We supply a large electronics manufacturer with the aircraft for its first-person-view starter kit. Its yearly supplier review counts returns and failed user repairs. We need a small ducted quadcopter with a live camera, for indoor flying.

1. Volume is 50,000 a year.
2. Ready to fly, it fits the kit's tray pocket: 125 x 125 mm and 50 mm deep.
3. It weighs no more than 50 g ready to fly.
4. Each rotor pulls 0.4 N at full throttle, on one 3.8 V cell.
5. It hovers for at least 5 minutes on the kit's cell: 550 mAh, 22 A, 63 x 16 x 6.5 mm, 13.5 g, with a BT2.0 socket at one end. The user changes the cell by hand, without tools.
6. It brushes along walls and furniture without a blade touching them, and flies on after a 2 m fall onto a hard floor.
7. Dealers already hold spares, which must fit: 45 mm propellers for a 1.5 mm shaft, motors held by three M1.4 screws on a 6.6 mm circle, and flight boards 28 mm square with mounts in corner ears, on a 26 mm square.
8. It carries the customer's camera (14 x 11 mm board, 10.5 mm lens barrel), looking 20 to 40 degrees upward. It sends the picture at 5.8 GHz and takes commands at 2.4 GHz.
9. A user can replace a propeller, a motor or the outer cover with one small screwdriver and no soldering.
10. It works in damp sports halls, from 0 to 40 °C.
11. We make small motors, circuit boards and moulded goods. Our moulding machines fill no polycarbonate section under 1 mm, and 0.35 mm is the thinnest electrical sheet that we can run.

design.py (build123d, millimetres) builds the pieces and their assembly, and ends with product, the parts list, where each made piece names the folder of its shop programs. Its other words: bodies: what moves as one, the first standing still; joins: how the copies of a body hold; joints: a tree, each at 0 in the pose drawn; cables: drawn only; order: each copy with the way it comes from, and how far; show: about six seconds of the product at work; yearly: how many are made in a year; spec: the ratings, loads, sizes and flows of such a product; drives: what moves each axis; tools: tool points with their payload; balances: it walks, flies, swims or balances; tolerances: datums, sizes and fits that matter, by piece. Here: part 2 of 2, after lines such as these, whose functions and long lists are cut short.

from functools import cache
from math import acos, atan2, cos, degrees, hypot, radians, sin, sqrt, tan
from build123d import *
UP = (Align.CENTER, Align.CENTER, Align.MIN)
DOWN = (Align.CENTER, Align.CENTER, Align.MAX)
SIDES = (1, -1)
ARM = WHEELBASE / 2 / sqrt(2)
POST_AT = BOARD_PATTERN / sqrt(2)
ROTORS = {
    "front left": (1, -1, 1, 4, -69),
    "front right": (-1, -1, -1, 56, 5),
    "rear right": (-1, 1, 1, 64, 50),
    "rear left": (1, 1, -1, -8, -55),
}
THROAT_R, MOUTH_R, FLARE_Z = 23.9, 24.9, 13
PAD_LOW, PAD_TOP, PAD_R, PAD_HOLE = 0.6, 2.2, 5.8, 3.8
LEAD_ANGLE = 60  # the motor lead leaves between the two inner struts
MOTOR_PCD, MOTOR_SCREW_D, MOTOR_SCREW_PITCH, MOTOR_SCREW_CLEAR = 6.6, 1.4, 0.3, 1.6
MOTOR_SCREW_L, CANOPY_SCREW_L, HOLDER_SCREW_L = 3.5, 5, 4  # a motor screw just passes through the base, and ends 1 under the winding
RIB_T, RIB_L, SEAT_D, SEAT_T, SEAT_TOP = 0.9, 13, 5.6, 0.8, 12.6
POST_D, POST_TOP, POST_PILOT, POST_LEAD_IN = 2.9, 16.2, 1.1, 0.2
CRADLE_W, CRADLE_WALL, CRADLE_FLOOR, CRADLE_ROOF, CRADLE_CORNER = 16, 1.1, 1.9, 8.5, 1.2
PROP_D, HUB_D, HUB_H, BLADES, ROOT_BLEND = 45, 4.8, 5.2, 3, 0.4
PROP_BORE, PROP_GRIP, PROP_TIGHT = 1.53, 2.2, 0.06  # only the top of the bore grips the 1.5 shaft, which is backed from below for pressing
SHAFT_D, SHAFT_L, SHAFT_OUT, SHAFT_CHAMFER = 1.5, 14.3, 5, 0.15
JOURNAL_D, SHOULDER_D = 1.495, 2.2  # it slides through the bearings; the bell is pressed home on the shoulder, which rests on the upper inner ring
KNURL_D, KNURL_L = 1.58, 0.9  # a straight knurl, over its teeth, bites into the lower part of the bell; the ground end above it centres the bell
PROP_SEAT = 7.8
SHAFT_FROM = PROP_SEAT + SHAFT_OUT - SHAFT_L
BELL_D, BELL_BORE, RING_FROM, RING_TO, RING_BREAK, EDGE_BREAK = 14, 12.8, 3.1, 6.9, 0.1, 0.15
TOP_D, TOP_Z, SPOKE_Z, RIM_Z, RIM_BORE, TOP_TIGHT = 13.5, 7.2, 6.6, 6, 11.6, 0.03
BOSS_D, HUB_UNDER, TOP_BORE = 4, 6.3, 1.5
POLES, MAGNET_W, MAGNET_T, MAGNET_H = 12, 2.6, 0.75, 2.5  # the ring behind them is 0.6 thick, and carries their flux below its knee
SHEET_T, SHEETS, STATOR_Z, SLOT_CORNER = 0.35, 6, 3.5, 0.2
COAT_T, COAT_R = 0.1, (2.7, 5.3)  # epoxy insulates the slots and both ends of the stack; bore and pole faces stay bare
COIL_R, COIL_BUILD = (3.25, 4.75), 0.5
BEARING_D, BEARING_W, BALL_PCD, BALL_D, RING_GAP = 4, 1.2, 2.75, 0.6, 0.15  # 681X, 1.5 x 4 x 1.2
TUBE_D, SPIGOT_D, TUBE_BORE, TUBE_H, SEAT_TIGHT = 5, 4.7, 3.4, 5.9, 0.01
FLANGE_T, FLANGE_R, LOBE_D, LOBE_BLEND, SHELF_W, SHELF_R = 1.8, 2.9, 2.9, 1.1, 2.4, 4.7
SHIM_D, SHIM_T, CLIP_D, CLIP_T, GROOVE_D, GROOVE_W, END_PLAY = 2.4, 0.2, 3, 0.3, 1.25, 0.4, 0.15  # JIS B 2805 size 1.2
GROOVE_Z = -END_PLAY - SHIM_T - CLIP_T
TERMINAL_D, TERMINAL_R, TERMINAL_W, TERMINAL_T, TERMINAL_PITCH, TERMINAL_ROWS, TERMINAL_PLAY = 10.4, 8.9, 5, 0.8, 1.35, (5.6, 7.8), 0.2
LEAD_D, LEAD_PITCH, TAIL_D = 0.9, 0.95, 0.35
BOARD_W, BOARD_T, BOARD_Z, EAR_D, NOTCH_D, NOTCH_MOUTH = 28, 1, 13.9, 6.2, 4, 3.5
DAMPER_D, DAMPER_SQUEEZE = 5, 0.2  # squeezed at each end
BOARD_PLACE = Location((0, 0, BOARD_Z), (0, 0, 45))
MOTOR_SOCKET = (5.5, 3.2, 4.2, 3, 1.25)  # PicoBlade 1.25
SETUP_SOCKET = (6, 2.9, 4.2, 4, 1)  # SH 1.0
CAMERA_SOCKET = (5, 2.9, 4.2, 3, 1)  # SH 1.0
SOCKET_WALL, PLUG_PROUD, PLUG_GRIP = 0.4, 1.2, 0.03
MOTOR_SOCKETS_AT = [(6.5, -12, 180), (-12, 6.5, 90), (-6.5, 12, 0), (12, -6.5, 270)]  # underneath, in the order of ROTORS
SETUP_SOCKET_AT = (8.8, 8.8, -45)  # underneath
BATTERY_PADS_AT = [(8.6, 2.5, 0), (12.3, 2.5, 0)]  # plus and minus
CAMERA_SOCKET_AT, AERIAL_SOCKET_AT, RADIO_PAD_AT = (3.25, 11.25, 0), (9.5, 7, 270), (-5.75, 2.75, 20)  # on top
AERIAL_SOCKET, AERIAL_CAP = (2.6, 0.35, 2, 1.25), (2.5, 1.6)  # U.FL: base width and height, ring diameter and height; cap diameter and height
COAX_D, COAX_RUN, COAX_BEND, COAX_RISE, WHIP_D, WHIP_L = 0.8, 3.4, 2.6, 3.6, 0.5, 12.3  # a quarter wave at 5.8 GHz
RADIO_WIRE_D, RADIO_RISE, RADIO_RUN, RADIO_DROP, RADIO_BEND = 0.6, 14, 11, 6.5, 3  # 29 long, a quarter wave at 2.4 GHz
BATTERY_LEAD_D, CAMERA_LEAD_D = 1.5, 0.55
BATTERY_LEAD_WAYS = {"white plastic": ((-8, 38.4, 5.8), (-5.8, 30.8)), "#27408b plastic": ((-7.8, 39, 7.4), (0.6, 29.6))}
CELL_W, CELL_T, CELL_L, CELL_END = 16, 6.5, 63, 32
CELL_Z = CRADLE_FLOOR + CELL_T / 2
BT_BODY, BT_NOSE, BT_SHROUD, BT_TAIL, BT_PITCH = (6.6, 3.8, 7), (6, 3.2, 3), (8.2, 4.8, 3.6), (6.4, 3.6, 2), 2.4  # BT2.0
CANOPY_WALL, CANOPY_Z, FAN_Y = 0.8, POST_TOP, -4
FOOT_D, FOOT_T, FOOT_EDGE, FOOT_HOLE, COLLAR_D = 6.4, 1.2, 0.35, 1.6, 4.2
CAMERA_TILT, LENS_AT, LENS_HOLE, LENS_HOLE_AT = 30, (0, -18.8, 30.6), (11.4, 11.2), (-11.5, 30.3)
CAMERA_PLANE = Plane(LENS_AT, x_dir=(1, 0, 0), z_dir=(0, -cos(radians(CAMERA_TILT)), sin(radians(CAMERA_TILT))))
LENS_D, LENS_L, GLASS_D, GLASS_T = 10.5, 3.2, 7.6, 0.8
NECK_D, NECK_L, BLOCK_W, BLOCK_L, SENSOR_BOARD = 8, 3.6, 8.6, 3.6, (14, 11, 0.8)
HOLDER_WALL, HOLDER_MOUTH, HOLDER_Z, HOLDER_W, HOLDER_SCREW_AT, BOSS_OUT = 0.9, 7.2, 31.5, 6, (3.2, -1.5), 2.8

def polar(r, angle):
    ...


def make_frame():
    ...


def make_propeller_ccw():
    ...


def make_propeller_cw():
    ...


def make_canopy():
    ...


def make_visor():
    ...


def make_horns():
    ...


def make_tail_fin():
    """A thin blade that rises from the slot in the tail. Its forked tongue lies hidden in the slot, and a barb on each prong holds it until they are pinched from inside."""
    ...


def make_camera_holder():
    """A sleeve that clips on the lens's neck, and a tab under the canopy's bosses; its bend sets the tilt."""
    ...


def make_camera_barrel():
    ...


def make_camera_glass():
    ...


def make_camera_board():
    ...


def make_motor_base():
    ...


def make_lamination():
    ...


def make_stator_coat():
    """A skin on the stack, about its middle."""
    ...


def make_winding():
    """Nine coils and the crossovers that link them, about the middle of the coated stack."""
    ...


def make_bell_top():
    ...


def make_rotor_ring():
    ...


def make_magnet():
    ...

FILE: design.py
@cache
def make_shaft():
    with BuildPart() as shaft:
        with Locations((0, 0, SHAFT_FROM)):
            Cylinder(JOURNAL_D / 2, TUBE_H - SHAFT_FROM, align=UP)
        with Locations((0, 0, TUBE_H)):
            Cylinder(SHOULDER_D / 2, HUB_UNDER - TUBE_H, align=UP)
        with Locations((0, 0, HUB_UNDER)):
            Cylinder(KNURL_D / 2, KNURL_L, align=UP)
            Cylinder(SHAFT_D / 2, SHAFT_FROM + SHAFT_L - HUB_UNDER, align=UP)
        ends = shaft.edges().filter_by(GeomType.CIRCLE).sort_by(Axis.Z)
        chamfer([ends[0], ends[-1]], SHAFT_CHAMFER)
        with BuildSketch(Plane.XZ), Locations((GROOVE_D / 2, GROOVE_Z)):
            Rectangle(SHAFT_D, GROOVE_W, align=Align.MIN)
        revolve(axis=Axis.Z, mode=Mode.SUBTRACT)
    return shaft.part


def washer(outer, bore, thick):
    with BuildPart() as ring:
        Cylinder(outer / 2, thick, align=UP)
        Hole(bore / 2)
    return ring.part


def make_bearing_outer():
    with BuildPart() as ring:
        add(washer(BEARING_D, BALL_PCD + RING_GAP, BEARING_W))
        with Locations((0, 0, BEARING_W / 2)):
            Torus(BALL_PCD / 2, BALL_D / 2 + 0.02, mode=Mode.SUBTRACT)
    return ring.part


def make_bearing_inner():
    with BuildPart() as ring:
        add(washer(BALL_PCD - RING_GAP, SHAFT_D, BEARING_W))
        with Locations((0, 0, BEARING_W / 2)):
            Torus(BALL_PCD / 2, BALL_D / 2)
    return ring.part


def make_shim():
    return washer(SHIM_D, SHAFT_D + 0.05, SHIM_T)


def make_clip():
    with BuildPart() as clip:
        with BuildSketch():
            Circle(CLIP_D / 2)
            Circle(GROOVE_D / 2, mode=Mode.SUBTRACT)
            Polygon((0, -0.5), (0.5, -0.5), (2, -1), (2, 1), (0.5, 0.5), (0, 0.5), align=None, mode=Mode.SUBTRACT)
            with Locations(polar(0.7, 125), polar(0.7, -125)):
                Circle(0.35, mode=Mode.SUBTRACT)
        extrude(amount=CLIP_T)
    return clip.part


@cache
def make_terminal_board():
    """It lies on the base's lobes and shelf; three notches clear the screws' tips."""
    with BuildPart() as board:
        with BuildSketch() as outline:
            Circle(TERMINAL_D / 2)
            Rectangle(TERMINAL_R, TERMINAL_W, align=(Align.MAX, Align.CENTER))
            fillet(outline.vertices().filter_by(lambda v: v.X < 0), 0.6)
            Circle((TUBE_D + TERMINAL_PLAY) / 2, mode=Mode.SUBTRACT)
            with PolarLocations(MOTOR_PCD / 4, 3):
                SlotCenterToCenter(MOTOR_PCD / 2, MOTOR_SCREW_CLEAR, mode=Mode.SUBTRACT)
        extrude(amount=TERMINAL_T)
    return board.part


def screw(length, head_d, head_h, collar_d=0.0):
    """M1.4 with a cross recess; the head bears on z = 0."""
    with BuildPart() as bolt:
        Cylinder(head_d / 2, head_h, align=UP)
        fillet(bolt.edges().sort_by(Axis.Z)[-1], head_h / 2)
        if collar_d:
            Cylinder(collar_d / 2, 0.3, align=UP)
        Cylinder(MOTOR_SCREW_D / 2, length, align=DOWN)
        chamfer(bolt.edges().sort_by(Axis.Z)[0], 0.2)
        with Locations((0, 0, head_h)), PolarLocations(0, 2, angular_range=180):
            Box(0.6 * head_d, 0.35, 0.7 * head_h, align=DOWN, mode=Mode.SUBTRACT)
    return bolt.part


def make_motor_screw():
    return screw(MOTOR_SCREW_L, 2.5, PAD_LOW)


def make_canopy_screw():
    return screw(CANOPY_SCREW_L, 2.8, 0.9, COLLAR_D)


def make_holder_screw():
    return screw(HOLDER_SCREW_L, 2.5, 0.8)


# ================================================================ board, plugs and cell
def board_outline():
    with BuildSketch() as outline:
        Rectangle(BOARD_W, BOARD_W)
        with PolarLocations(POST_AT, 4, start_angle=45):
            Circle(EAR_D / 2)
        fillet(outline.vertices().filter_by(lambda v: abs(max(abs(v.X), abs(v.Y)) - BOARD_W / 2) < 1e-3), 1.5)
        with PolarLocations(POST_AT, 4, start_angle=45):
            Circle(NOTCH_D / 2, mode=Mode.SUBTRACT)
            Rectangle(EAR_D, NOTCH_MOUTH, align=(Align.MIN, Align.CENTER), mode=Mode.SUBTRACT)
    return outline.sketch


@cache
def make_main_board():
    with BuildPart() as board:
        extrude(board_outline(), amount=BOARD_T)
    return board.part


@cache
def make_damper():
    height, groove = POST_TOP - SEAT_TOP + 2 * DAMPER_SQUEEZE, BOARD_Z - SEAT_TOP + DAMPER_SQUEEZE
    with BuildPart() as damper:
        Cylinder(DAMPER_D / 2, height, align=UP)
        fillet(damper.edges().filter_by(GeomType.CIRCLE), 0.5)
        with BuildSketch(Plane.XZ), Locations((NOTCH_D / 2, groove)):
            Rectangle(DAMPER_D, BOARD_T, align=Align.MIN)
        revolve(axis=Axis.Z, mode=Mode.SUBTRACT)
        Hole(POST_D / 2)
    return damper.part


def socket(wide, deep, high, pins, pitch):
    """An upright wire-to-board socket on z = 0, with a key slot in its -y wall."""
    with BuildPart() as shell:
        Box(wide, deep, high, align=UP)
        with Locations((0, 0, 1)):
            Box(wide - 2 * SOCKET_WALL, deep - 2 * SOCKET_WALL, high, align=UP, mode=Mode.SUBTRACT)
            Box(0.8, deep, high, align=(Align.CENTER, Align.MAX, Align.MIN), mode=Mode.SUBTRACT)
            with GridLocations(pitch, 0, pins, 1):
                Box(0.3, 0.3, 2, align=UP)
    return shell.part


def plug(wide, deep, high, pins, pitch):
    """Its crimp housing, as seated."""
    with BuildPart() as housing:
        with Locations((0, 0, 1)):
            Box(wide - 2 * SOCKET_WALL + PLUG_GRIP, deep - 2 * SOCKET_WALL + PLUG_GRIP, high - 1, align=UP)
            chamfer(housing.faces().sort_by(Axis.Z)[0].edges(), 0.3)
        with Locations((0, -deep / 2, 2)):
            Box(0.7, 1, high - 2, align=(Align.CENTER, Align.MIN, Align.MIN))
        with Locations((0, 0, high)):
            Box(wide - 0.2, deep - 0.2, PLUG_PROUD, align=UP)
        with Locations((0, 0, 1)), GridLocations(pitch, 0, pins, 1):
            Box(0.3, 0.3, 2.2, align=UP, mode=Mode.SUBTRACT)
        with Locations((0, 0, high + PLUG_PROUD)), GridLocations(pitch, 0, pins, 1):
            Box(pitch - 0.25, 1.2, 1, align=DOWN, mode=Mode.SUBTRACT)
    return housing.part


def make_motor_socket():
    return socket(*MOTOR_SOCKET)


def make_motor_plug():
    return plug(*MOTOR_SOCKET)


def make_setup_socket():
    return socket(*SETUP_SOCKET)


def make_camera_socket():
    return socket(*CAMERA_SOCKET)


def make_camera_plug():
    return plug(*CAMERA_SOCKET)


def make_aerial_socket():
    wide, low, ring_d, high = AERIAL_SOCKET
    with BuildPart() as jack:
        Box(wide, wide, low, align=UP)
        Cylinder(ring_d / 2, high, align=UP)
        chamfer(jack.edges().sort_by(Axis.Z)[-1], 0.15)
    return jack.part


def make_video_aerial():
    """Thin coaxial cable, which leaves its plug along +x and turns upright; its unscreened end is the whip."""
    (_, low, ring_d, high), (cap_d, cap_h) = AERIAL_SOCKET, AERIAL_CAP
    level, upright = low + cap_h - COAX_D, COAX_RUN + COAX_BEND
    with BuildPart() as aerial:
        with BuildLine(Plane.XZ):
            FilletPolyline((0, level), (upright, level), (upright, level + COAX_RISE), radius=COAX_BEND)
        with BuildSketch(Plane.YZ), Locations((0, level)):
            Circle(COAX_D / 2)
        sweep()
        with Locations((upright, 0, level + COAX_RISE)):
            Cylinder(WHIP_D / 2, WHIP_L, align=UP)
        with Locations((0, 0, low)):
            Cylinder(cap_d / 2, cap_h, align=UP)
        with Locations((0, 0, level)):
            Box(cap_d + 0.4, 1.2, 1.2, align=(Align.MIN, Align.CENTER, Align.CENTER))
        Cylinder((ring_d - PLUG_GRIP) / 2, high, align=UP, mode=Mode.SUBTRACT)
    return aerial.part


def make_radio_aerial():
    """A quarter-wave wire, upright on its pad and then arched along +x under the canopy."""
    with BuildPart() as aerial:
        with BuildLine(Plane.XZ):
            FilletPolyline((0, 0), (0, RADIO_RISE), (RADIO_RUN, RADIO_RISE), (RADIO_RUN, RADIO_RISE - RADIO_DROP), radius=RADIO_BEND)
        with BuildSketch():
            Circle(RADIO_WIRE_D / 2)
        sweep()
        Cone(RADIO_WIRE_D, RADIO_WIRE_D / 2, 0.5, align=UP)
    return aerial.part


def make_cell():
    """The pouch along z, its terminal end on z = 0."""
    with BuildPart() as cell:
        with BuildSketch():
            RectangleRounded(CELL_W, CELL_T, 1.6)
        extrude(amount=-CELL_L)
        fillet([e for f in cell.faces().filter_by(Plane.XY) for e in f.edges()], 1)
    return cell.part


def make_cell_plug():
    with BuildPart() as body:
        Box(*BT_BODY, align=UP)
        with BuildSketch(Plane.XY.offset(BT_BODY[2])) as nose:
            Rectangle(*BT_NOSE[:2])
            chamfer(nose.vertices().group_by(Axis.Y)[-1], 0.8)
            with GridLocations(BT_PITCH, 0, 2, 1):
                Circle(0.5, mode=Mode.SUBTRACT)
        extrude(amount=BT_NOSE[2])
    return body.part


def make_battery_plug():
    """The lead's shroud with its two pins; the mouth lies on z = 0, keyed by two bevels."""
    with BuildPart() as shroud:
        Box(*BT_SHROUD, align=UP)
        with Locations((0, 0, BT_SHROUD[2])):
            Box(*BT_TAIL, align=UP)
        with BuildSketch() as mouth:
            Rectangle(BT_NOSE[0] - PLUG_GRIP, BT_NOSE[1] - PLUG_GRIP)
            chamfer(mouth.vertices().group_by(Axis.Y)[-1], 0.8)
            with GridLocations(BT_PITCH, 0, 2, 1):
                Circle(0.5, mode=Mode.SUBTRACT)
        extrude(amount=BT_NOSE[2], mode=Mode.SUBTRACT)
    return shroud.part


# ================================================================ assembly
def on_motor(rotor, z=0.0):
    """A motor's own frame, its lead toward -x, turned so that the lead runs in between the inner struts."""
    sx, sy, *_ = rotor
    return Location((sx * ARM, sy * ARM, PAD_TOP + z), (0, 0, sy * (90 - sx * (90 - LEAD_ANGLE))))


def on_rotor(rotor, z=0.0, angle=None):
    sx, sy, _, _, bell = rotor
    return Location((sx * ARM, sy * ARM, PAD_TOP + z), (0, 0, bell if angle is None else angle))


def on_board(x, y, angle):
    return BOARD_PLACE * Location((x, y, BOARD_T), (0, 0, angle))


def under_board(x, y, angle):
    return BOARD_PLACE * Location((x, y, 0), (0, 0, angle)) * Rot(180, 0, 0)


MOTORS = list(ROTORS.values())
POSTS = [polar(POST_AT, a) for a in (0, 90, 180, 270)]
CELL_PLACE = Plane((0, CELL_END, CELL_Z), x_dir=(-1, 0, 0), z_dir=(0, 1, 0)).location

if __name__ == "__main__":
    base, lamination, winding, top, ring, magnet, shaft = (make_motor_base(), make_lamination(), make_winding(), make_bell_top(),
                                                           make_rotor_ring(), make_magnet(), make_shaft())
    outer, inner, shim, clip, motor_screw, canopy_screw = (make_bearing_outer(), make_bearing_inner(), make_shim(), make_clip(),
                                                           make_motor_screw(), make_canopy_screw())
    bearing_levels = (0, TUBE_H - BEARING_W)
    screw_seats = [CANOPY_Z + FOOT_T] * 3 + [POST_TOP]
    assembly = Compound(children=[
        Location() * make_frame(),  # Frame-1
        *[on_motor(m) * base for m in MOTORS],  # Motor base
        *[on_motor(m, z) * outer for m in MOTORS for z in bearing_levels],  # Bearing outer ring
        *[on_rotor(m, z) * inner for m in MOTORS for z in bearing_levels],  # Bearing inner ring
        *[on_motor(m, FLANGE_T) * make_terminal_board() for m in MOTORS],  # Terminal board
        *[on_motor(m, STATOR_Z + k * SHEET_T) * lamination for m in MOTORS for k in range(SHEETS)],  # Stator lamination
        *[on_motor(m, STATOR_Z + SHEETS * SHEET_T / 2) * make_stator_coat() for m in MOTORS],  # Stator coat
        *[on_motor(m, STATOR_Z + SHEETS * SHEET_T / 2) * winding for m in MOTORS],  # Stator winding
        *[on_rotor(m) * ring for m in MOTORS],  # Rotor ring
        *[on_rotor(m) * top for m in MOTORS],  # Bell top
        *[on_rotor(m) * Rot(0, 0, 360 / POLES * k) * magnet for m in MOTORS for k in range(POLES)],  # Magnet
        *[on_rotor(m) * shaft for m in MOTORS],  # Motor shaft
        *[on_rotor(m, GROOVE_Z + CLIP_T) * shim for m in MOTORS],  # Shim
        *[on_rotor(m, GROOVE_Z, 0) * clip for m in MOTORS],  # E-clip
        *[on_motor(m, PAD_LOW - PAD_TOP) * Pos(*polar(MOTOR_PCD / 2, 120 * k)) * Rot(180, 0, 0) * motor_screw for m in MOTORS for k in range(3)],  # Motor screw
        *[on_rotor(m, PROP_SEAT, m[3]) * make_propeller_ccw() for m in MOTORS if m[2] > 0],  # Propeller CCW
        *[on_rotor(m, PROP_SEAT, m[3]) * make_propeller_cw() for m in MOTORS if m[2] < 0],  # Propeller CW
        BOARD_PLACE * make_main_board(),  # Main board-1
        *[Pos(x, y, SEAT_TOP - DAMPER_SQUEEZE) * make_damper() for x, y in POSTS],  # Damper
        *[under_board(*at) * make_motor_socket() for at in MOTOR_SOCKETS_AT],  # Motor socket
        *[under_board(*at) * make_motor_plug() for at in MOTOR_SOCKETS_AT],  # Motor plug
        under_board(*SETUP_SOCKET_AT) * make_setup_socket(),  # Setup socket-1
        on_board(*CAMERA_SOCKET_AT) * make_camera_socket(),  # Camera socket-1
        on_board(*CAMERA_SOCKET_AT) * make_camera_plug(),  # Camera plug-1
        on_board(*AERIAL_SOCKET_AT) * make_aerial_socket(),  # Aerial socket-1
        on_board(*AERIAL_SOCKET_AT) * Rot(0, 0, -45) * make_video_aerial(),  # Video aerial-1
        on_board(*RADIO_PAD_AT) * make_radio_aerial(),  # Radio aerial-1
        Location() * make_canopy(),  # Canopy-1
        *[Pos(x, y, z) * canopy_screw for (x, y), z in zip(POSTS, screw_seats)],  # Canopy screw
        CAMERA_PLANE.location * make_camera_holder(),  # Camera holder-1
        *[Pos(side * HOLDER_SCREW_AT[0], HOLDER_SCREW_AT[1], HOLDER_Z - HOLDER_WALL) * Rot(180, 0, 0) * make_holder_screw() for side in SIDES],  # Holder screw
        CAMERA_PLANE.location * make_camera_barrel(),  # Camera barrel-1
        CAMERA_PLANE.location * make_camera_glass(),  # Camera glass-1
        CAMERA_PLANE.location * make_camera_board(),  # Camera board-1
        Location() * make_visor(),  # Visor-1
        Location() * make_horns(),  # Horns-1
        Location() * make_tail_fin(),  # Tail fin-1
        CELL_PLACE * make_cell(),  # Battery-1
        CELL_PLACE * make_cell_plug(),  # Battery socket-1
        CELL_PLACE * Pos(0, 0, BT_BODY[2]) * make_battery_plug(),  # Battery plug-1
    ])


# ================================================================ product
def copies(name, motor, each=1):
    return [f"{name}-{motor * each + k + 1}" for k in range(each)]


def one(name, motor):
    return f"{name}-{motor + 1}"


def propeller_on(motor):
    sense = MOTORS[motor][2]
    return f"Propeller {'CCW' if sense > 0 else 'CW'}-{sum(m[2] == sense for m in MOTORS[:motor + 1])}"


def rotor_body(k):
    return [one("Motor shaft", k), one("Bell top", k), one("Rotor ring", k), *copies("Magnet", k, POLES), *copies("Bearing inner ring", k, 2),
            one("Shim", k), one("E-clip", k), propeller_on(k)]


def motor_joins(k):
    sheets = copies("Stator lamination", k, SHEETS)
    return [*[[b, one("Motor base", k), "press"] for b in copies("Bearing outer ring", k, 2)],
            *[[lower, upper, "glue"] for lower, upper in zip(sheets, sheets[1:])],  # on the stacking mandrel
            [one("Stator coat", k), sheets[-1], "glue"],
            *[[sheet, one("Motor base", k), "glue"] for sheet in sheets],
            [one("Terminal board", k), one("Motor base", k), "glue"],
            [one("Bell top", k), one("Rotor ring", k), "press"],
            *[[m, one("Rotor ring", k), "glue"] for m in copies("Magnet", k, POLES)],
            [one("Motor shaft", k), one("Bell top", k), "press"],
            [one("E-clip", k), one("Motor shaft", k), "snap"],
            [propeller_on(k), one("Motor shaft", k), "press"],
            [one("Motor socket", k), "Main board-1", "solder"],
            [one("Motor plug", k), one("Motor socket", k), "press"]]


def put(what, way, travel):
    return {"put": what if isinstance(what, list) else [what], "from": list(way), "travel": travel}


ABOVE, BELOW = (0, 0, 1), (0, 0, -1)


def motor_steps(k):
    sheets, outers, inners = copies("Stator lamination", k, SHEETS), copies("Bearing outer ring", k, 2), copies("Bearing inner ring", k, 2)
    return [
        {"group": f"stator {k + 1}", "steps": [{"put": sheets[:1]}, *[put(s, ABOVE, 3) for s in sheets[1:]],
                                               {"put": [one("Stator coat", k)], "in_place": "poured"}, {"put": [one("Stator winding", k)], "in_place": "wound"}]},
        {"group": f"bell {k + 1}", "steps": [{"put": [one("Rotor ring", k)]}, put(one("Bell top", k), ABOVE, 4), put(copies("Magnet", k, POLES), BELOW, 5),
                                             put(one("Motor shaft", k), BELOW, 12)]},
        {"group": f"motor {k + 1}", "steps": [{"put": [one("Motor base", k)]}, put([outers[0], inners[0]], BELOW, 3), put([outers[1], inners[1]], ABOVE, 3),
                                              put(one("Terminal board", k), ABOVE, 6), put(f"@stator {k + 1}", ABOVE, 5), put(f"@bell {k + 1}", ABOVE, 10),
                                              put(one("Shim", k), BELOW, 2), put(one("E-clip", k), (-1, 0, 0), 8)]},
    ]


def thread(length, pitch):
    return [{"male": True, "d": MOTOR_SCREW_D, "pitch": pitch, "from": [0, 0, 0], "to": [0, 0, -length]}]


def wire(d, finish, *points):
    return {"d": d, "finish": finish, "through": [["airframe", list(p), list(Vector(way).normalized())] for p, way in points]}


def spot(place, x, y, z):
    return (place * Pos(x, y, z)).position


def plug_mouths(place, wide, deep, high, pins, pitch):
    return [spot(place, (k - (pins - 1) / 2) * pitch, 0, high + PLUG_PROUD - 0.5) for k in range(pins)]


def motor_lead(rotor, socket_at):
    """Three wires side by side, from under the terminal board along the duct's floor and up into the plug."""
    motor, z = on_motor(rotor), FLANGE_T - LEAD_D / 2
    inward, across = (spot(motor, *way) - motor.position for way in ((-1, 0, 0), (0, 1, 0)))
    mouths = sorted(plug_mouths(under_board(*socket_at), *MOTOR_SOCKET), key=across.dot)
    run = [(TERMINAL_ROWS[1], TERMINAL_PITCH), (TERMINAL_R + 3, LEAD_PITCH), (THROAT_R, LEAD_PITCH)]
    return [wire(LEAD_D, "black rubber", *[(spot(motor, -r, k * pitch, z), inward) for r, pitch in run], (mouth, ABOVE))
            for k, mouth in zip((-1, 0, 1), mouths)]


def winding_tails(rotor):
    """The winding's three corners, each a twisted pair of its wire, down to the terminal board."""
    motor = on_motor(rotor)
    way = spot(motor, -1, 0, -0.3) - motor.position
    ends = [(COIL_R[0] + 0.4 + 0.6 * abs(k), k * TERMINAL_PITCH) for k in (-1, 0, 1)]
    return [wire(TAIL_D, "copper", (spot(motor, -r, y, STATOR_Z - COAT_T - COIL_BUILD), way), (spot(motor, -TERMINAL_ROWS[0], y, FLANGE_T + TERMINAL_T), way)) for r, y in ends]


def battery_lead():
    """Two wires from the side of the angled plug, forward beside the cell, across its back and up into the board."""
    tail, level = CELL_END + BT_BODY[2] + BT_SHROUD[2] + BT_TAIL[2] / 2, CRADLE_FLOOR + CELL_T + BATTERY_LEAD_D / 2 + 0.2
    wires = []
    for side, (finish, (beside, over)), pad_at in zip(SIDES, BATTERY_LEAD_WAYS.items(), BATTERY_PADS_AT):
        pad = under_board(*pad_at).position
        wires.append(wire(BATTERY_LEAD_D, finish, ((0.3 - BT_TAIL[0] / 2, tail, CELL_Z - side * (BATTERY_LEAD_D + 0.1) / 2), (-1, 0, 0)),
                          (beside, (0, -1, 0.4)), ((*over, level), (1, -1, 0)), ((pad.X, pad.Y + BOARD_Z - level, level), (0, -1, 0)), (pad, ABOVE)))
    return wires


def camera_lead():
    """Supply, ground and video: down from the camera's board, back along the left wall, and over into the plug."""
    mouths = plug_mouths(on_board(*CAMERA_SOCKET_AT), *CAMERA_SOCKET)
    back = -LENS_L - NECK_L - BLOCK_L - SENSOR_BOARD[2]
    wires = []
    for k, (finish, mouth) in enumerate(zip(("#c0281e plastic", "black plastic", "#e0c030 plastic"), mouths[::-1])):
        pad = spot(CAMERA_PLANE.location, 5.8 - k, -4.4, back)
        wires.append(wire(CAMERA_LEAD_D, finish, (pad, LENS_AXIS * -1), ((7.2 - 0.8 * k, -5.5, 18.2), (0, 1, -0.1)),
                          ((2.4 - 0.4 * k, 2.2 - 0.8 * k, 19.4), (-1, 0.2, 0.35)), ((mouth.X + 2.6, mouth.Y - 1.8, 23.2), (-1, 0.7, 0)), (mouth, BELOW)))
    return wires


LENS_AXIS = CAMERA_PLANE.z_dir
WHITE = {"material": "PA6", "finish": "white plastic"}
CAMERA = "FPV camera, 1/3 inch CMOS, 1200 TVL, 2.1 mm lens, 160 degrees, 3 to 5.5 V 0.11 A"
BATTERY = "LiHV pouch cell 1S 3.8 V 550 mAh 40C with BT2.0 socket"
BEARING = "ball bearing 681X, 1.5 x 4 x 1.2"

product = {
    "name": "1S brushless FPV whoop, 80.8 mm",
    "yearly": 50000,
    "pieces": {
        "Frame": {"folder": "frame", "material": "PP", "finish": "#6db3f0 plastic"},
        "Canopy": {"folder": "canopy", "material": "PP", "finish": "white plastic"},
        "Visor": {"folder": "visor", **WHITE},
        "Horns": {"folder": "horns", **WHITE},
        "Tail fin": {"folder": "tail_fin", **WHITE},
        "Camera holder": {"folder": "camera_holder", **WHITE},
        "Propeller CCW": {"folder": "propeller_ccw", **WHITE},
        "Propeller CW": {"folder": "propeller_cw", **WHITE},
        "Damper": {"folder": "damper", "material": "silicone", "finish": "black rubber"},
        "Main board": {"folder": "main_board", "material": "FR4", "finish": "black plastic"},
        "Terminal board": {"folder": "terminal_board", "material": "FR4", "finish": "black plastic"},
        "Motor base": {"folder": "motor_base", "material": "aluminium 6061-T6", "finish": "#1f5fb0 anodised"},
        "Bell top": {"folder": "bell_top", "material": "aluminium 6061-T6", "finish": "#1f5fb0 anodised"},
        "Rotor ring": {"folder": "rotor_ring", "material": "free-cutting steel 11SMnPb30", "finish": "chrome"},
        "Motor shaft": {"folder": "motor_shaft", "material": "stainless steel 420", "finish": "stainless steel"},
        "Stator lamination": {"folder": "stator_lamination", "material": "electrical steel M270-35A", "finish": "blackened steel"},
        # Only powder and wire are bought: the maker fuses the one on the hot stack and winds the other over it
        "Stator coat": {"bought": "epoxy resin powder for slot insulation, class F, fused on 0.1 thick", "material": "epoxy resin", "finish": "#23402f plastic", "grams": 0.03},
        "Stator winding": {"bought": "enamelled copper wire 0.25 mm, 9 coils in delta, 22000 KV, 5 A", "material": "copper", "finish": "copper", "grams": 0.45},
        "Magnet": {"bought": "neodymium arc magnet N52SH, 2.6 x 2.5 x 0.75", "material": "neodymium", "finish": "nickel", "grams": 0.036},
        "Bearing outer ring": {"bought": BEARING, "material": "bearing steel 100Cr6", "finish": "steel", "grams": 0.05},
        "Bearing inner ring": {"bought": BEARING, "material": "bearing steel 100Cr6", "finish": "steel", "grams": 0.02},
        "Shim": {"bought": "brass shim washer 1.5 x 2.4 x 0.2", "material": "brass", "finish": "brass", "grams": 0.005},
        "E-clip": {"bought": "E-clip JIS B 2805 1.2, 3 x 0.3", "material": "spring steel", "finish": "blackened steel", "grams": 0.01},
        "Motor screw": {"bought": "cross-recess screw M1.4 x 3.5, black, with locking patch", "material": "steel", "finish": "blackened steel", "grams": 0.06, "threads": thread(MOTOR_SCREW_L, MOTOR_SCREW_PITCH)},
        "Canopy screw": {"bought": "self-tapping washer-head screw 1.4 x 5", "material": "steel", "finish": "nickel", "grams": 0.1, "threads": thread(CANOPY_SCREW_L, -0.45)},
        "Holder screw": {"bought": "self-tapping pan-head screw 1.4 x 4", "material": "steel", "finish": "nickel", "grams": 0.06, "threads": thread(HOLDER_SCREW_L, -0.45)},
        "Motor socket": {"bought": "board socket PicoBlade 53047-0310, 1.25 mm, 3 pins, upright", "material": "PA6", "finish": "#e8dcb8 plastic", "grams": 0.08},

        "Motor plug": {"bought": "crimp plug 1.25 mm, 3 pins, on 28 AWG silicone wire", "material": "PA6", "finish": "white plastic", "grams": 0.05},
        "Setup socket": {"bought": "board socket SH 1.0 mm, 4 pins, upright", "material": "PA6", "finish": "white plastic", "grams": 0.08},
        "Camera socket": {"bought": "board socket SH 1.0 mm, 3 pins, upright", "material": "PA6", "finish": "white plastic", "grams": 0.07},
        "Camera plug": {"bought": "crimp plug SH 1.0 mm, 3 pins", "material": "PA6", "finish": "white plastic", "grams": 0.04},
        "Aerial socket": {"bought": "U.FL coaxial board socket", "material": "brass", "finish": "gold", "grams": 0.02},
        "Video aerial": {"bought": "5.8 GHz quarter-wave whip on 0.8 coaxial cable with U.FL plug", "material": "copper", "finish": "black plastic", "grams": 0.12},
        "Radio aerial": {"bought": "2.4 GHz quarter-wave wire aerial", "material": "copper", "finish": "black rubber", "grams": 0.03},
        "Camera barrel": {"bought": CAMERA, "material": "ABS", "finish": "black plastic", "grams": 0.85},
        "Camera glass": {"bought": CAMERA, "material": "glass", "finish": "#55545a plastic", "grams": 0.1},
        "Camera board": {"bought": CAMERA, "material": "FR4", "finish": "black plastic", "grams": 0.5},
        "Battery": {"bought": BATTERY, "material": "lithium polymer pouch", "finish": "#e4e4e6 plastic", "grams": 13.1},
        "Battery socket": {"bought": BATTERY, "material": "PA6", "finish": "white plastic", "grams": 0.4},
        "Battery plug": {"bought": "BT2.0 angled plug, 9 A steady, 15 A in bursts, on 22 AWG silicone wire", "material": "PA6", "finish": "white plastic", "grams": 0.35},
    },
    "tolerances": {  # the rotor's three press fits
        **{f"Propeller {hand}": {"features": [{"at": [0, 0, HUB_H - PROP_GRIP / 2], "size": [-0.035, 0.03]}]} for hand in ("CCW", "CW")},
        "Motor shaft": {"features": [{"at": [0, 0, PROP_SEAT + SHAFT_OUT / 2], "d": SHAFT_D, "size": "h6"},
                                     {"at": [0, 0, HUB_UNDER + KNURL_L / 2], "d": KNURL_D, "size": [-0.025, 0.025]}]},
        "Bell top": {"features": [{"at": [TOP_BORE / 2, 0, TOP_Z], "size": "H9"}, {"at": [(BELL_BORE + TOP_TIGHT) / 2, 0, SPOKE_Z], "size": "js7"}]},
        "Rotor ring": {"features": [{"at": [BELL_BORE / 2, 0, SPOKE_Z], "size": "JS7"}]},
    },
    "bodies": {"airframe": ["Frame-1"], **{f"{name} rotor": rotor_body(k) for k, name in enumerate(ROTORS)}},
    "joins": [
        *[join for k in range(4) for join in motor_joins(k)],
        ["Setup socket-1", "Main board-1", "solder"], ["Camera socket-1", "Main board-1", "solder"], ["Camera plug-1", "Camera socket-1", "press"],
        ["Aerial socket-1", "Main board-1", "solder"], ["Video aerial-1", "Aerial socket-1", "press"], ["Radio aerial-1", "Main board-1", "solder"],
        ["Camera glass-1", "Camera barrel-1", "glue"], ["Camera board-1", "Camera barrel-1", "glue"],  # the camera comes as one unit
        ["Camera barrel-1", "Camera holder-1", "snap"],
        *[[trim, "Canopy-1", "snap"] for trim in ("Visor-1", "Horns-1", "Tail fin-1")],
        ["Battery plug-1", "Battery socket-1", "press"],  # plugs hold by their contacts' springs and come off by hand
        ["Battery-1", "Frame-1", "press"],  # it slides in and out by hand, under the cradle's sprung bars
    ],
    "joints": [{"name": name, "type": "hinge", "on": "airframe", "moves": f"{name} rotor", "at": [m[0] * ARM, m[1] * ARM, PAD_TOP], "axis": [0, 0, 1]}
               for name, m in ROTORS.items()],
    # 22,000 rpm/V gives 0.43 mN m an ampere: 5 A steady, 6 A in bursts, 83,600 rpm at 3.8 V
    "drives": [{"joint": name, "by": [one("Stator winding", k), one("Rotor ring", k)], "rated": 0.0022, "peak": 0.0026, "speed": 83600 * 6, "brake": False}
               for k, name in enumerate(ROTORS)],
    "tools": [{"on": "Camera glass-1", "at": list(LENS_AT), "payload_kg": 0}],
    "balances": True,
    # Rails:  VBAT  3.8 V (3.0 to 4.35), 4 A in a hover and 20 A in bursts, from the cell by the battery lead (22 AWG), J1 and the fuses F1 and F2.
    #               The four motor controllers run on it too, down to 1.8 V.
    #         +5V   1.3 A, boosted from VBAT by U3, or fed by the set-up cable through D1: camera, video amplifier, U4 and U15.
    #         +3V3  0.5 A, from +5V by U4: processor, gyro, log memory and receiver.
    #         +3V3_VIDEO  0.3 A, from +5V by U15, only while a cell is plugged in: text overlay and video oscillator.
    # Cell:   like all of its kind it has no protection board. The processor warns of a low cell; the fuses (20 A together) clear a short
    # Motors: front left J2, front right J3, rear right J4, rear left J5, each by three 28 AWG wires, each from three half bridges
    #         (5 A, 20 A in pulses) under its own controller, U11 to U14, which senses the back-EMF. They brake electrically; there are no encoders.
    # Plugs, bursts exceed the ratings of the battery plug (15 A) and of the motor plugs (1 A steady).
    # Camera: supply, ground and video on J7. The gyro (U2) and the cell's voltage divider are on the board. Set-up by USB on J6, with the cell out.
    # Aerials: video on J8, radio on J9.
    # Stop:   there is no button. Disarming or a lost radio link stops the motors; the battery plug is the isolator.
    "cables": [*[w for m, at in zip(MOTORS, MOTOR_SOCKETS_AT) for w in motor_lead(m, at)], *battery_lead(), *camera_lead(),
               *[w for m in MOTORS for w in winding_tails(m)]],
    "order": [  # leads are soldered to motor and board before these go into the frame, which has no step of its own
        *[step for k in range(4) for step in motor_steps(k)],
        {"group": "board", "steps": [{"put": ["Main board-1"]}, put([*copies("Motor socket", 0, 4), "Setup socket-1"], BELOW, 5),
                                     put(["Camera socket-1", "Aerial socket-1", "Radio aerial-1"], ABOVE, 5), put("Video aerial-1", ABOVE, 4),
                                     *[put(one("Damper", k), (x / POST_AT, y / POST_AT, 0), 7) for k, (x, y) in enumerate(POSTS)]]},
        {"group": "camera", "steps": [{"put": ["Camera barrel-1", "Camera glass-1", "Camera board-1"]}, put("Camera holder-1", CAMERA_PLANE.y_dir, 12)]},
        {"group": "canopy", "steps": [{"put": ["Canopy-1"]}, {"put": ["@camera"], "path": [list(LENS_AXIS * -4.5), [0, 0, -22]]},
                                      put(copies("Holder screw", 0, 2), BELOW, 20)]},
        {"put": ["Frame-1"]},
        *[step for k in range(4) for step in (put(f"@motor {k + 1}", ABOVE, 18), put(copies("Motor screw", k, 3), BELOW, 6))],
        put("@board", ABOVE, 12), put("Canopy screw-4", ABOVE, 8), put("Camera plug-1", ABOVE, 6),
        put("@canopy", ABOVE, 10), put(copies("Canopy screw", 0, 3), ABOVE, 28),
        put(copies("Motor plug", 0, 4), BELOW, 14),
        put(["Visor-1", "Horns-1"], ABOVE, 12), put("Tail fin-1", (0, 1, 0), 14),
        put([propeller_on(k) for k in range(4)], ABOVE, 10),
        put(["Battery-1", "Battery socket-1"], (0, 1, 0), 90), put("Battery plug-1", (0, 1, 0), 18),
    ],
    "show": [{"move": {name: m[2] * turns * 360 for name, m in ROTORS.items()}, "seconds": seconds, "steady": True} for turns, seconds in ((1, 1.5), (4, 1.5), (13, 3))],
    # 30.5 g dry and 13.5 g of battery; a rotor pulls about 0.4 N at full throttle
    "spec": {"grams": 44, "size": [109.5, 109.5, None], "volts": 3.8,
             "loads": [{"on": propeller_on(k), "newtons": 0.4, "way": list(ABOVE)} for k in range(4)]},
}
